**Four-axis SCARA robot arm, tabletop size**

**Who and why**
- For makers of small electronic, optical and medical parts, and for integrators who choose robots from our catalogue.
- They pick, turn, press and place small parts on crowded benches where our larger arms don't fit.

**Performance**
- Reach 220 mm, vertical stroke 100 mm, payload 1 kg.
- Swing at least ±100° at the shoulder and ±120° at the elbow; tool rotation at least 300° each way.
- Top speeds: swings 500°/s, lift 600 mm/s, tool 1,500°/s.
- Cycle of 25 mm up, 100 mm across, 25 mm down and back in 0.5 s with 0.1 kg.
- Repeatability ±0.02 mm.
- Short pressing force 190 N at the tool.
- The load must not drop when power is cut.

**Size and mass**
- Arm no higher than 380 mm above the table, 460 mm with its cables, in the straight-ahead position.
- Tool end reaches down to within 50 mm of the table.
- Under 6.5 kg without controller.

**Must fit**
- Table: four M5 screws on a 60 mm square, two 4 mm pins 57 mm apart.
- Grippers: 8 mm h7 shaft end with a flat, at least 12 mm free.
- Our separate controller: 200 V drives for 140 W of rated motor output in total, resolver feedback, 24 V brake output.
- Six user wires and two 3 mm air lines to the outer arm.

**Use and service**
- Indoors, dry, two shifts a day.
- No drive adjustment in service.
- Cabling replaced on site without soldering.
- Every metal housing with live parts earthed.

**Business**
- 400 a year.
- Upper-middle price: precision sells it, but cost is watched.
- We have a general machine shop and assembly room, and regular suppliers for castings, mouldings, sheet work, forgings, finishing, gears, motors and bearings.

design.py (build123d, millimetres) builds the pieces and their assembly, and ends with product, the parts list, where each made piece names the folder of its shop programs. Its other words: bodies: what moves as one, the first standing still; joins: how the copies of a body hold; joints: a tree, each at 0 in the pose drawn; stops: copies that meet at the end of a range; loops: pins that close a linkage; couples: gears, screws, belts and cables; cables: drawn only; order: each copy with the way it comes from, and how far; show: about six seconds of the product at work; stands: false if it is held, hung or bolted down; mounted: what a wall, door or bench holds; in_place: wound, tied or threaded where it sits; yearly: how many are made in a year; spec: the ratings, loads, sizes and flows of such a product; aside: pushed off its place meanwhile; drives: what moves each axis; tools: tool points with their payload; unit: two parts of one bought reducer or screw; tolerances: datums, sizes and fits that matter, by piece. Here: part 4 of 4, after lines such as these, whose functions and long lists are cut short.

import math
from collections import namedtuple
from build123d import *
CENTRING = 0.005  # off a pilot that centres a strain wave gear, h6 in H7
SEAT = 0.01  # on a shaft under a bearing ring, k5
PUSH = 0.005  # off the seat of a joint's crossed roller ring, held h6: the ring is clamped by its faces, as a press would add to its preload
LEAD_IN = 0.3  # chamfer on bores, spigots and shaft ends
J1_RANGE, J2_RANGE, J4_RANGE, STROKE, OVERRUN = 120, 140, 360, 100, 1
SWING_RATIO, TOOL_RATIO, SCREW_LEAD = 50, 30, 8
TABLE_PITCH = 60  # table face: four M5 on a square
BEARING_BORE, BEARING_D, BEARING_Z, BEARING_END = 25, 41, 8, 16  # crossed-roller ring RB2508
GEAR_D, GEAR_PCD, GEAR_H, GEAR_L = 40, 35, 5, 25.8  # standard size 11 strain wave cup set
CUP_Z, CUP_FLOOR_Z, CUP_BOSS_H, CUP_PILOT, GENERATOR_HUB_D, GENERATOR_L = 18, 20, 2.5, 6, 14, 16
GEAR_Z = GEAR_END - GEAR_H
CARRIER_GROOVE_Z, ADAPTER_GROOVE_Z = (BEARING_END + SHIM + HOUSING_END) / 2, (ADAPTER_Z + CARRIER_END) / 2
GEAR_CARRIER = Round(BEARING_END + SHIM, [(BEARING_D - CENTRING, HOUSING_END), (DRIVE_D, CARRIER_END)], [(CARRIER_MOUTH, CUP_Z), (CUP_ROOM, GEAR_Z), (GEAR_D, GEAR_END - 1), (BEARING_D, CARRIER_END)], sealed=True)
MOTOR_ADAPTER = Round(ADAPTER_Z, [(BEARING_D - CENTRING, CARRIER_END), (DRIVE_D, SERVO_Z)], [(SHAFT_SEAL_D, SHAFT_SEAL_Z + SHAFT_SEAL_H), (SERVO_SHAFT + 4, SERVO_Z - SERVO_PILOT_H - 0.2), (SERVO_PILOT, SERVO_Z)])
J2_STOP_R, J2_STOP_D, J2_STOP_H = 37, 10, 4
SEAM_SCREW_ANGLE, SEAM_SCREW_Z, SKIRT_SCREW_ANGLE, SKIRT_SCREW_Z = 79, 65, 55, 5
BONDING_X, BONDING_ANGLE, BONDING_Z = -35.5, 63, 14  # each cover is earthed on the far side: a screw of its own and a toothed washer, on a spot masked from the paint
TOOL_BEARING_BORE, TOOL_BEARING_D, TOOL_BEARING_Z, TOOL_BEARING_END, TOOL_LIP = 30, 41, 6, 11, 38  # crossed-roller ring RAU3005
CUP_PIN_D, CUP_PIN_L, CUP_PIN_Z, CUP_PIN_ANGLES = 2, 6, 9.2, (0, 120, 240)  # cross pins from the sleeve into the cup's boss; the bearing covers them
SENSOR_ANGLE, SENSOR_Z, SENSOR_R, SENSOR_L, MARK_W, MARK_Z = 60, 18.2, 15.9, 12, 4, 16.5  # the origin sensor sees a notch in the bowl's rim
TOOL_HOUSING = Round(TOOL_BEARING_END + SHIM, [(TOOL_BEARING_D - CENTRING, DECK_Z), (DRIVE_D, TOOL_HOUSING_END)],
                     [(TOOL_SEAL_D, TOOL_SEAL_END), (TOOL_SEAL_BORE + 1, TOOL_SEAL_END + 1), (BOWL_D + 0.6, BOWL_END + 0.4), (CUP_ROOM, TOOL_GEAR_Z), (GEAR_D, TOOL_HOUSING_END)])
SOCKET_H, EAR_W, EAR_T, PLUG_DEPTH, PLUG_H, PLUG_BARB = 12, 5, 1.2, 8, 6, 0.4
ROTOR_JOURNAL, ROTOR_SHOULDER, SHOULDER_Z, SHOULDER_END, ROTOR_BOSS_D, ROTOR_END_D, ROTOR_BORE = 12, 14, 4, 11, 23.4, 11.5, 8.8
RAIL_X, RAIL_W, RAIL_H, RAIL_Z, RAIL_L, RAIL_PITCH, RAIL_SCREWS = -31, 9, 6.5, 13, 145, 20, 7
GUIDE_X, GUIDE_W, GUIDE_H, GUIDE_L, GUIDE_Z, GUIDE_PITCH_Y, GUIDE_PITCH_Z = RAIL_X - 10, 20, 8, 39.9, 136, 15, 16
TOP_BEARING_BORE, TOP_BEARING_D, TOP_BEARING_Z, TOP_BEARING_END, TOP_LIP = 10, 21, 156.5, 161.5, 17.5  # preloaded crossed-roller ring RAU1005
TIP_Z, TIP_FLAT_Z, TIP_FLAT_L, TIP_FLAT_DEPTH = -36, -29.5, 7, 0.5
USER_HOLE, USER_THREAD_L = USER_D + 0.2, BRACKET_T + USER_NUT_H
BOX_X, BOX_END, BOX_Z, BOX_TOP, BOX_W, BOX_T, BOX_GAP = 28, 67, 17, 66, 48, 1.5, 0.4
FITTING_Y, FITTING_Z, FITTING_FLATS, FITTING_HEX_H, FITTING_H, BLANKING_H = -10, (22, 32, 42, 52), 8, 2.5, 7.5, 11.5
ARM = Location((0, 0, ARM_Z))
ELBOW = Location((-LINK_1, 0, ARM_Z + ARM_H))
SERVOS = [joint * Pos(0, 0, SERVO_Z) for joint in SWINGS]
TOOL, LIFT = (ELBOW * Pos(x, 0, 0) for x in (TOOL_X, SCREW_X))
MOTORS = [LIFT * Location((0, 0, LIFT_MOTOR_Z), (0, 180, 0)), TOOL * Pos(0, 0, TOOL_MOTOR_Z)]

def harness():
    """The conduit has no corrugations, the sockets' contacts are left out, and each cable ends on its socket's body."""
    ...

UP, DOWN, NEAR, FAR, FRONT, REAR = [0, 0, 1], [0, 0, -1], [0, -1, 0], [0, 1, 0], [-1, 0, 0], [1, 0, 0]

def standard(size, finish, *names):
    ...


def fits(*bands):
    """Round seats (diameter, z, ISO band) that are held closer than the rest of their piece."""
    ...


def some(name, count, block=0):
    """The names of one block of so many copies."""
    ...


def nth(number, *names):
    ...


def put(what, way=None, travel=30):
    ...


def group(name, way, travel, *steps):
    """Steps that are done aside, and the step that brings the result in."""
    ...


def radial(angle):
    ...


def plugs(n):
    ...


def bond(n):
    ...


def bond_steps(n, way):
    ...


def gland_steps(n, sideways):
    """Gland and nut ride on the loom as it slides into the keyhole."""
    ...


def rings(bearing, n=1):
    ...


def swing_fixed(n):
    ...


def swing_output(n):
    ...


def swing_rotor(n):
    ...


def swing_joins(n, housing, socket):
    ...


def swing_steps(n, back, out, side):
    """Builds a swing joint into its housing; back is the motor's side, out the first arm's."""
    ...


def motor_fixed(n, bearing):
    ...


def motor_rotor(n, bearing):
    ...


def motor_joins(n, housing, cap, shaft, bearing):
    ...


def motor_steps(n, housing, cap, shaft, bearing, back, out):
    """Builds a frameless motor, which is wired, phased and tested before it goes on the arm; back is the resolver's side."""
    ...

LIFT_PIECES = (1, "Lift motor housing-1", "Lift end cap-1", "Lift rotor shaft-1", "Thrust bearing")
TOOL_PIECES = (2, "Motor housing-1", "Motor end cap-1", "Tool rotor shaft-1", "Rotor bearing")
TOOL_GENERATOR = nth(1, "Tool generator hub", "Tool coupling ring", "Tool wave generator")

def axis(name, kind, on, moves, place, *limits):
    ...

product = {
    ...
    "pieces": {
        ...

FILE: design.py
        **standard("ISO4762 M2x3", "zinc steel", "Motor earth screw"),
        **standard("ISO4762 M2x4", "blackened steel", "Socket screw"),
        **standard("ISO4762 M2x6", "blackened steel", "Tool gear screw", "End cap screw"),
        **standard("ISO4762 M2x10", "blackened steel", "Brake screw"),
        **standard("ISO4762 M2.5x10", "blackened steel", "Gear screw"),
        **standard("ISO4762 M3x6", "zinc steel", "Earth screw"),
        **standard("ISO4762 M3x8", "blackened steel", "Flexspline screw", "Servo screw", "Bracket screw", "Rail screw"),
        **standard("ISO4762 M3x10", "blackened steel", "Flange screw"),
        **standard("ISO4762 M3x12", "blackened steel", "Hub screw"),
        **standard("ISO4762 M3x20", "blackened steel", "Upright screw"),
        **standard("ISO4762 M3x25", "blackened steel", "Lift motor screw"),
        **standard("ISO4762 M3x35", "blackened steel", "Adapter screw"),
        **standard("ISO4762 M3x40", "blackened steel", "Tool motor screw"),
        **standard("ISO4762 M4x8", "blackened steel", "Elbow stop screw"),
        **standard("ISO4762 M4x10", "blackened steel", "Plate screw", "Saddle screw"),
        **standard("ISO7045 M2x4", "stainless steel", "Band screw", "Seam screw", "Resolver screw"),
        **standard("ISO7045 M2x5", "stainless steel", "Cap front screw"),
        **standard("ISO7380 M2.5x6", "stainless steel", "Cover screw", "Box screw"),
        **standard("ISO7380 M2.5x6", "blackened steel", "Nut flange screw"),
        **standard("ISO7045 M2x8", "stainless steel", "Cap side screw"),
        **standard("ISO7380 M3x4", "stainless steel", "Port screw"),
        **standard("ISO7380 M3x5", "blackened steel", "Carriage screw"),
        **standard("ISO7380 M3x6", "stainless steel", "Lid screw", "Bonding screw"),
        **standard("ISO7380 M4x8", "blackened steel", "Journal screw"),
        **standard("ISO7380 M4x25", "blackened steel", "Shoulder stop screw"),
        **standard("ISO4026 M2.5x3", "blackened steel", "Collar screw"),
        **standard("ISO4026 M3x3", "blackened steel", "Hub set screw"),
        **standard("ISO4035 M3", "zinc steel", "Fitting nut"),
        **standard("ISO7089 M4", "blackened steel", "Stop washer"),
        **standard("ISO2338 3x8", "steel", "Hub dowel", "Column dowel"),
        **standard("ISO2338 2x6", "steel", "Cup pin"),
    },
    # the pilots and seats that centre each gear on its output bearing, and the journals of the lift's thrust bearings
    "tolerances": {
        "Output hub": fits((CUP_PILOT - CENTRING, CUP_Z + 1, "h6"), (BEARING_BORE - PUSH, BEARING_END - 1, "h6")),
        "Spline sleeve": fits((TOOL_BEARING_BORE - PUSH, TOOL_BEARING_END - 1, "h6")),
        "Lift rotor shaft": fits(*[(ROTOR_JOURNAL + SEAT, z, "h6") for z in (SHOULDER_Z - 1, SHOULDER_END + 1)]),
        "Gear carrier": fits((BEARING_D - CENTRING, GEAR_CARRIER.start + 2 * LEAD_IN, "h6"), (GEAR_D, GEAR_Z + GEAR_H / 2, "H7"), (BEARING_D, ADAPTER_GROOVE_Z, "H7")),
        "Motor adapter": fits((BEARING_D - CENTRING, MOTOR_ADAPTER.start + 2 * LEAD_IN, "h6")),
        "Tool gear housing": fits((TOOL_BEARING_D - CENTRING, TOOL_HOUSING.start + 2 * LEAD_IN, "h6")),
    },
    "bodies": {
        "base": ["Base plate-1", "Column-1", "Top flange-1", *swing_fixed(1)],
        "J1 rotor": swing_rotor(1),
        "first arm": [*nth(1, "First arm", "Shoulder band", "Elbow band", "Stop spacer", "Shoulder buffer", "Stop washer", "Shoulder stop screw", "Elbow stop screw", "Elbow buffer"),
                      *swing_output(1), *swing_output(2), *some("Arm lid", 2), *some("Lid screw", 2), *some("Band screw", 4)],
        "J2 rotor": swing_rotor(2),
        "second arm": [*nth(1, "Second arm", "Tool bearing outer ring", "Tool bearing shim", "Tool gear housing", "Tool seal", "Tool circular spline", "Origin sensor", "Motor housing", "Motor end cap",
                            "Lift motor housing", "Lift end cap", "Brake body", "Seal cup", "Brake seal", "Well cover", "Guide upright", "Guide rail", "Harness bracket", "Harness stay", "User socket", "Ring nut",
                            "Rear cover", "Front cover", "Cap", "Cap front screw", "Cap side screw"),
                       *nth(2, "Conduit gland", "Gland nut"), *nth(3, "Earth terminal", "Toothed washer", "Earth screw"), *swing_fixed(2), *motor_fixed(1, "Thrust bearing"), *motor_fixed(2, "Rotor bearing"),
                       *some("Tool gear screw", 6), *some("Lift motor screw", 4), *some("Tool motor screw", 4), *some("Brake screw", 3), *some("Bracket screw", 4),
                       *some("Upright screw", 4), *some("Rail screw", RAIL_SCREWS), *some("Auxiliary socket", 2), *some("Auxiliary plug", 2), *some("Auxiliary screw", 4),
                       *some("Cable guard", 2), *some("Guard screw", 4), *some("Guard tie", 2), *bond(3), *bond(4),
                       *some("Clinch nut", 3), *some("Cable tie", 2), *some("Air nipple", 2), *some("Port screw", 2), *some("Seam screw", 2), *some("Cover screw", 4)],
        "J3 rotor": [*nth(1, "Lift rotor shaft", "Ball screw", "Journal screw", "Brake disc"), *motor_rotor(1, "Thrust bearing")],
        "carriage": [*nth(1, "Lift carriage", "Ball nut", "Guide block", "Bearing retainer", "Shaft bearing outer ring", "Shaft bearing shim", "Top buffer"),
                     *some("Carriage screw", 4), *some("Nut flange screw", 4), *some("Retainer screw", 4), *some("Lift buffer", 2)],
        "J4 rotor": ["Tool rotor shaft-1", *TOOL_GENERATOR, *motor_rotor(2, "Rotor bearing")],
        "spline sleeve": [*nth(1, "Spline sleeve", "Bearing clamp", "Spline nut", "Spline key", "Tool bearing inner ring", "Tool flexspline"), *some("Cup pin", 3), *some("Clamp screw", 6)],
        "tool shaft": [*nth(1, "Spline shaft", "Shaft collar", "Shaft buffer", "Shaft bush", "Shaft nut", "Shaft bearing inner ring"), *some("Collar screw", 2)],
    },
    "joins": [
        *swing_joins(1, "Top flange-1", "J1 socket-1"), *swing_joins(2, "Second arm-1", "J2 servo stator-1"), *motor_joins(*LIFT_PIECES), *motor_joins(*TOOL_PIECES),
        *[[*nth(1, a, b), "press"] for a, b in (("Shoulder buffer", "Stop spacer"), ("Elbow buffer", "Elbow stop screw"), ("Shaft buffer", "Spline shaft"), ("Brake seal", "Seal cup"),
                                                ("Tool seal", "Tool gear housing"), ("Shaft bearing inner ring", "Shaft bush"))],
        *[[pin, "Column-1", "press"] for pin in some("Column dowel", 2)], *[[pin, "Spline sleeve-1", "press"] for pin in some("Cup pin", 3)],
        *[[*nth(k, "Auxiliary plug", "Auxiliary socket"), "snap"] for k in (1, 2)],
        # retaining compound in the slip fits, where it also seals and takes up the play of key and pins; instant adhesive under the buffer; the well's cover is self-adhesive
        *[[*nth(1, a, b), "glue"] for a, b in (("Tool generator hub", "Tool rotor shaft"), ("Tool flexspline", "Spline sleeve"), ("Spline nut", "Spline sleeve"), ("Seal cup", "Brake body"),
                                               ("Elbow buffer", "First arm"), ("Well cover", "Second arm"))],
        # threadlocker, which a spanner undoes; every screw of the drives, stops and collar has it too and is not listed
        *[[*nth(1, a, b), "glue"] for a, b in (("Origin sensor", "Tool gear housing"), ("Shaft nut", "Spline shaft"))],
        # clinched before painting: the knurled shank bites into the reamed hole; its undercut is left out
        *[[nut, cover, "press"] for nut, cover in zip(some("Clinch nut", 3), ("Front cover-1", "Rear cover-1", "Rear cover-1"))],
        # the fitting's collet grips the plug and lets it go by hand
        *[[*nth(k + 1, "Blanking plug", "Air fitting"), "press"] for k in range(len(FITTING_Z))],
    ],
    # J1 and J2 have the controller's limits, and their buffers meet 2 degrees further on. They cushion an overrun at homing or teaching speed;
    # a stop shorts the motors' phases to brake the arm, and after a crash at full speed buffers and stop screws are renewed.
    # Folded far to one side, the head would reach box and conduit; the controller bars that zone, and each range is given for its axis alone
    "joints": [
        axis("J1", "hinge", "base", "first arm", ARM, -J1_RANGE, J1_RANGE),
        axis("J2", "hinge", "first arm", "second arm", ELBOW, -J2_RANGE, J2_RANGE),
        axis("J4", "hinge", "second arm", "spline sleeve", TOOL, -J4_RANGE, J4_RANGE),
        axis("J3", "slide", "spline sleeve", "tool shaft", TOOL, -STROKE - OVERRUN, OVERRUN),
        axis("carriage", "slide", "second arm", "carriage", ELBOW * Pos(RAIL_X - RAIL_H / 2, 0, GUIDE_Z), -STROKE - OVERRUN, OVERRUN),
        axis("J1 rotor", "hinge", "base", "J1 rotor", SERVOS[0]),
        axis("J2 rotor", "hinge", "second arm", "J2 rotor", SERVOS[1]),
        axis("J3 rotor", "hinge", "second arm", "J3 rotor", MOTORS[0]),
        axis("J4 rotor", "hinge", "second arm", "J4 rotor", MOTORS[1]),
    ],
    "loops": [{"between": ["carriage", "tool shaft"], "at": list((TOOL * Pos(0, 0, (TOP_BEARING_Z + TOP_BEARING_END) / 2)).position), "axis": UP}],
    # An overrun at full speed brings 0.72 J with 1 kg, and the motor may still drive. At the top the shaft's buffer (440 N/mm) and the carriage's (590 N/mm) straddle the screw:
    # the guide takes 8.5 N m, or 14.5 if they meet 0.4 out of step, which is 170 MPa in the carriage's leg. They give by 1.6 at most, and 2 is free under the cap.
    # At the bottom the guide takes 13.6 N m at most; the buffers give by 2, and 2.4 is free under the ball nut and the carriage's nose
    "stops": [{"joint": "J3", "at": OVERRUN, "between": ["Shaft buffer-1", "Spline nut-1"]},
              {"joint": "J3", "at": OVERRUN, "between": ["Top buffer-1", "Guide upright-1"]},
              {"joint": "J3", "at": -STROKE - OVERRUN, "between": ["Lift buffer-1", "Brake body-1"]}],
    "couples": [
        {"follows": "J1 rotor", "drive": "J1", "ratio": -SWING_RATIO, "between": ["Wave generator-1", "Flexspline-1"], "unit": True},
        {"follows": "J2 rotor", "drive": "J2", "ratio": SWING_RATIO, "between": ["Wave generator-2", "Circular spline-2"], "unit": True},
        {"follows": "J3 rotor", "drive": "carriage", "ratio": -360 / SCREW_LEAD, "between": ["Ball screw-1", "Ball nut-1"], "unit": True},
        {"follows": "J4 rotor", "drive": "J4", "ratio": -TOOL_RATIO, "between": ["Tool wave generator-1", "Tool flexspline-1"], "unit": True},
    ],
    # 50 W gives 0.16 N m and 30 W 0.095 N m, three times that at peak; the gears pass 70%, the screw 90%, and the gears' own ratings cap the result
    # rated torque holds to 3000 rpm, and the top speeds are those of a free move: 4900 rpm on J1 and J2, 5250 on J3, 8500 on J4
    # payload, shaft and carriage turn the screw with 0.016 N m; the brake holds 0.06
    "drives": [
        {"joint": "J1", "by": ["J1 servo stator-1", "J1 servo rotor-1"], "rated": 3.5, "peak": 8.3, "speed": 590},
        {"joint": "J2", "by": ["J2 servo stator-1", "J2 servo rotor-1"], "rated": 3.3, "peak": 8.3, "speed": 590},
        {"joint": "J3", "by": ["Motor stator-1", "Motor rotor-1"], "rated": 65, "peak": 190, "speed": 700, "brake": True},
        {"joint": "J4", "by": ["Motor stator-2", "Motor rotor-2"], "rated": 1.5, "peak": 4.5, "speed": 1700},
    ],
    "tools": [{"on": "Spline shaft-1", "at": list((TOOL * Pos(0, 0, TIP_Z)).position), "payload_kg": 1}],
    # The controller (single-phase 200 to 230 V, 500 VA) stands apart. Its power cable ends at the robot cable socket (twelve phases and earth),
    # its signal cable at the robot signal socket (excitation pair, eight resolver pairs, brake pair, three sensor lines, screen). The arm has no board.
    # The mains fuse is in the controller, and each amplifier trips on overcurrent and overload. The motors shed their heat into the aluminium they are bolted to.
    # Rails: motor bus 280 to 325 V DC, 400 V when braking, four three-phase amplifiers; brake and sensor 24 V DC, 0.3 A; resolver excitation 7 V 10 kHz, 4 x 50 mA.
    # J1 motor, 0.6 A and 1.8 A peak: amplifier X, cable "J1 power". J2, J3 and J4 motors, 0.4 A and 1.2 A peak: amplifiers Y, Z and R, cables "J2 power" to "J4 power".
    #   Each has three phases and earth: 0.2 mm2 ETFE cores of 0.95 for 600 V, 3.2 over the jacket. Their plugs and sockets bear 600 V and 5 A, and carry nothing else.
    # Resolvers: converters X, Y, Z and R, cables "J1 resolver" to "J4 resolver": three pairs of 0.05 mm2, cores of 0.55, 3.2 over one screen and the jacket (J1's link has neither).
    # Lift brake, 0.2 A: the brake output, "brake cable". Origin sensor: the R origin input, "origin sensor cable". Each has a plug of its own on the harness bracket.
    # User lines: six cores of 0.1 mm2 between the two user sockets, two air tubes from the lower fittings to the ports; the upper fittings open into the box, for suction.
    # The twelve lines fill 42% of the glands' bore and 47% of the conduit's. J1 is plugged behind the box's lid, and its leads hang in a loop in the column.
    # Earth: a screw of its own for each wire, in the box, the second arm and the two motor housings, in threads that are masked from the anodising.
    #   Box, lid and both covers are bonded to saddle and frame: each by an M3 screw in such a thread, with a toothed washer on a bare spot of the sheet.
    #   The saddle's hollow is masked too, and its two screws draw it bare against the column, which earths column and base plate.
    # Stop: the pendant's button opens two contactor channels in the controller, which cut the motor bus and the brake's 24 V, so the brake closes. There is no fan.
    "cables": harness(),
    "order": [
        put("Column-1"), put("Column dowel-1", DOWN), put("Column dowel-2", UP), put("Base plate-1", DOWN), put(some("Plate screw", 4), DOWN), put(some("Table screw", 4), UP, 150),
        put("Box saddle-1", REAR), put(some("Saddle screw", 2), REAR),
        *group("J1 unit", UP, 110, put("Top flange-1"), *swing_steps(1, DOWN, UP, NEAR)), put(some("Flange screw", 6), UP), put("J1 socket-1", REAR), put(some("Socket screw", 2, 4), REAR),
        *group("first link", UP, 30, put("First arm-1"), put("Elbow stop screw-1", UP), put("Elbow buffer-1", UP),
               put("Stop spacer-1", DOWN), put("Shoulder buffer-1", DOWN), put("Stop washer-1", DOWN), put("Shoulder stop screw-1", DOWN),
               put("Shoulder band-1", REAR, 40), put("Elbow band-1", FRONT, 40), put(["Band screw-1", "Band screw-3"], NEAR), put(["Band screw-2", "Band screw-4"], FAR)),
        put(some("Hub screw", 6), UP), put("Arm lid-1", UP), put("Lid screw-1", UP),
        *group("second link", UP, 30, put("Second arm-1"), *swing_steps(2, UP, DOWN, FAR),
               put(some("Air nipple", 2), UP), put(some("Port screw", 2), DOWN),
               *group("J4 output", UP, 40, put("Spline sleeve-1"), put("Tool flexspline-1", UP), *[put(pin, radial(a)) for pin, a in zip(some("Cup pin", 3), CUP_PIN_ANGLES)],
                      put(rings("Tool bearing"), DOWN), put("Spline nut-1", DOWN), put("Spline key-1", FRONT), put("Bearing clamp-1", DOWN), put(some("Clamp screw", 6), DOWN)),
               put("Tool bearing shim-1", UP),
               *group("J4 gear", UP, 40, put("Tool gear housing-1"), put("Tool seal-1", DOWN), put("Origin sensor-1", radial(SENSOR_ANGLE)),
                      put("Tool circular spline-1", UP), put(some("Tool gear screw", 6), UP)),
               *group("J4 motor", UP, 40, *motor_steps(*TOOL_PIECES, UP, DOWN), put(TOOL_GENERATOR, DOWN)), put(some("Tool motor screw", 4), UP, 60),
               *group("J3 unit", UP, 60, *motor_steps(*LIFT_PIECES, DOWN, UP), put(nth(1, "Brake body", "Brake disc"), UP), put(some("Brake screw", 3), UP),
                      *group("brake seal", UP, 20, put("Seal cup-1"), put("Brake seal-1", UP))),
               put(some("Lift motor screw", 4), UP, 60),
               *group("lift guide", UP, 160, put("Guide upright-1"), put(nth(1, "Guide rail", "Guide block"), UP, 150), put(some("Rail screw", RAIL_SCREWS)[:-2], FRONT),
                      {**put(some("Rail screw", RAIL_SCREWS)[-2:], FRONT), "aside": {"Guide block-1": [0, 0, -STROKE / 2]}},
                      *group("lift carriage", FRONT, 30, put("Lift carriage-1"), put("Top buffer-1", UP), put("Shaft bearing shim-1", UP),
                             *group("shaft bearing", UP, 30, put("Shaft bush-1"), put(rings("Shaft bearing"), UP))),
                      put(some("Carriage screw", 4), FRONT), put(some("Lift buffer", 2), DOWN)),
               put(some("Upright screw", 4), DOWN), put(nth(1, "Ball screw", "Ball nut"), UP, 160), put("Journal screw-1", DOWN), put("Well cover-1", DOWN), put(some("Nut flange screw", 4), UP),
               # the shaft pushes the spline nut's keeper out and is held up for its nut; the upright's and the ball nut's screws are then tightened with the carriage run down
               put("Spline shaft-1", DOWN, 180), put("Shaft nut-1", UP), put("Bearing retainer-1", UP), put(some("Retainer screw", 4), UP),
               put("Cable guard-1", FAR), put(some("Guard screw", 2), FAR), put("Cable guard-2", NEAR), put(some("Guard screw", 2, 1), NEAR),
               put("Harness stay-1", NEAR, 50), put("Harness bracket-1", FAR, 50), put(some("Bracket screw", 4), UP)),
        put(some("Hub screw", 6, 1), DOWN), put("Arm lid-2", DOWN), put("Lid screw-2", DOWN),
        put("Shaft buffer-1", DOWN), put("Shaft collar-1", DOWN), put("Collar screw-1", radial(30)), put("Collar screw-2", radial(150)),
        # The loom is made and tested on the bench: conduit, cap, glands and their nuts are threaded on, then all its plugs, sockets and lugs are fitted. No core is joined on the robot.
        # Its lower end goes into the loose box through the open front. The two lugs are screwed down on their slack, with the box held beside the saddle
        {"group": "box", "steps": [put("Junction box-1"), put(some("Air fitting", 4), REAR), put(some("Fitting nut", 4), FRONT, 12), put(some("Blanking plug", 4), REAR),
                                   *[{"put": [socket], "path": [[0, -10, 0], [-40, 0, 0]]} for socket in nth(1, "Robot cable socket", "Robot signal socket")],
                                   put(some("Box screw", 4, 1), FAR), put("User socket-2", FRONT, 45), put("Ring nut-2", REAR), *gland_steps(1, -40)]},
        put(some("Earth terminal", 2), REAR), put(some("Toothed washer", 2), REAR), put(some("Earth screw", 2), REAR),
        put("@box", REAR, 50), put(some("Box screw", 2, 1), FAR), *bond_steps(2, FAR), {"put": plugs(1), "path": [[PLUG_DEPTH + 4, 0, 0], [0, -BOX_W, 0]]},
        # its upper end goes into the bracket from behind
        *gland_steps(2, 40), {"put": ["User socket-1"], "path": [[0, -USER_THREAD_L - 0.3, 0], [0, 0, 28], [40, 0, 0]]}, put("Ring nut-1", FAR),
        put(some("Auxiliary socket", 2), FRONT, 20), put(some("Auxiliary screw", 4), FAR), put("Earth terminal-3", UP), put("Toothed washer-3", UP), put("Earth screw-3", UP),
        put(plugs(2), UP, PLUG_DEPTH + 2), put([*plugs(3), *plugs(4)], UP), put(some("Auxiliary plug", 2), FRONT, PLUG_DEPTH + 2),
        {"put": [*some("Cable tie", 2), *some("Guard tie", 2)], "in_place": "tied"},
        put("Box lid-1", NEAR), put(some("Box screw", 2), NEAR), *bond_steps(1, NEAR),
        {"group": "rear cover", "steps": [put("Rear cover-1"), put("Clinch nut-2", radial(180 - SEAM_SCREW_ANGLE), 10), put("Clinch nut-3", radial(180 + SEAM_SCREW_ANGLE), 10)]},
        {"put": ["@rear cover"], "path": [[0, 0, J2_STOP_H], [45, 0, 0]]},  # from behind, past the conduit and over the elbow's stop
        put("Cover screw-1", radial(-SKIRT_SCREW_ANGLE)), put("Cover screw-2", radial(SKIRT_SCREW_ANGLE)), *bond_steps(4, radial(BONDING_ANGLE)),
        *group("front cover", UP, 170, put("Front cover-1"), put("Clinch nut-1", REAR)),
        put(some("Cover screw", 2, 1), FAR), *bond_steps(3, FAR), put("Seam screw-1", radial(-SEAM_SCREW_ANGLE)), put("Seam screw-2", radial(SEAM_SCREW_ANGLE)),
        put("Cap-1", UP, 60), put("Cap front screw-1", FRONT), put("Cap side screw-1", FAR),
    ],
    "show": [
        {"move": {"J1": 60, "J2": 70, "J4": -130}, "seconds": 1.1}, {"move": {"J3": -STROKE}, "seconds": 0.6}, {"move": {"J3": 0}, "seconds": 0.6},
        {"move": {"J1": -45, "J2": -75, "J4": 240}, "seconds": 1.6}, {"move": {"J3": -STROKE}, "seconds": 0.6}, {"move": {"J3": 0}, "seconds": 0.6},
        {"move": {"J1": 0, "J2": 0, "J4": 0}, "seconds": 1},
    ],
    "stands": False,
    "mounted": ["Base plate-1", *some("Table screw", 4)],
    "spec": {"grams": 5500, "volts": 200, "watts": 140, "mates": [["Base plate-1", f"holes {TABLE_PITCH}"]],  # watts: the four motors' rated output
             "loads": [{"on": "Spline shaft-1", "newtons": 190, "way": UP, "at": list((TOOL * Pos(0, 0, TIP_Z)).position)},
                       *[{"joint": joint, "newton_metres": peak} for joint, peak in (("J1", 8.3), ("J2", 8.3), ("J4", 4.5))]]},
}
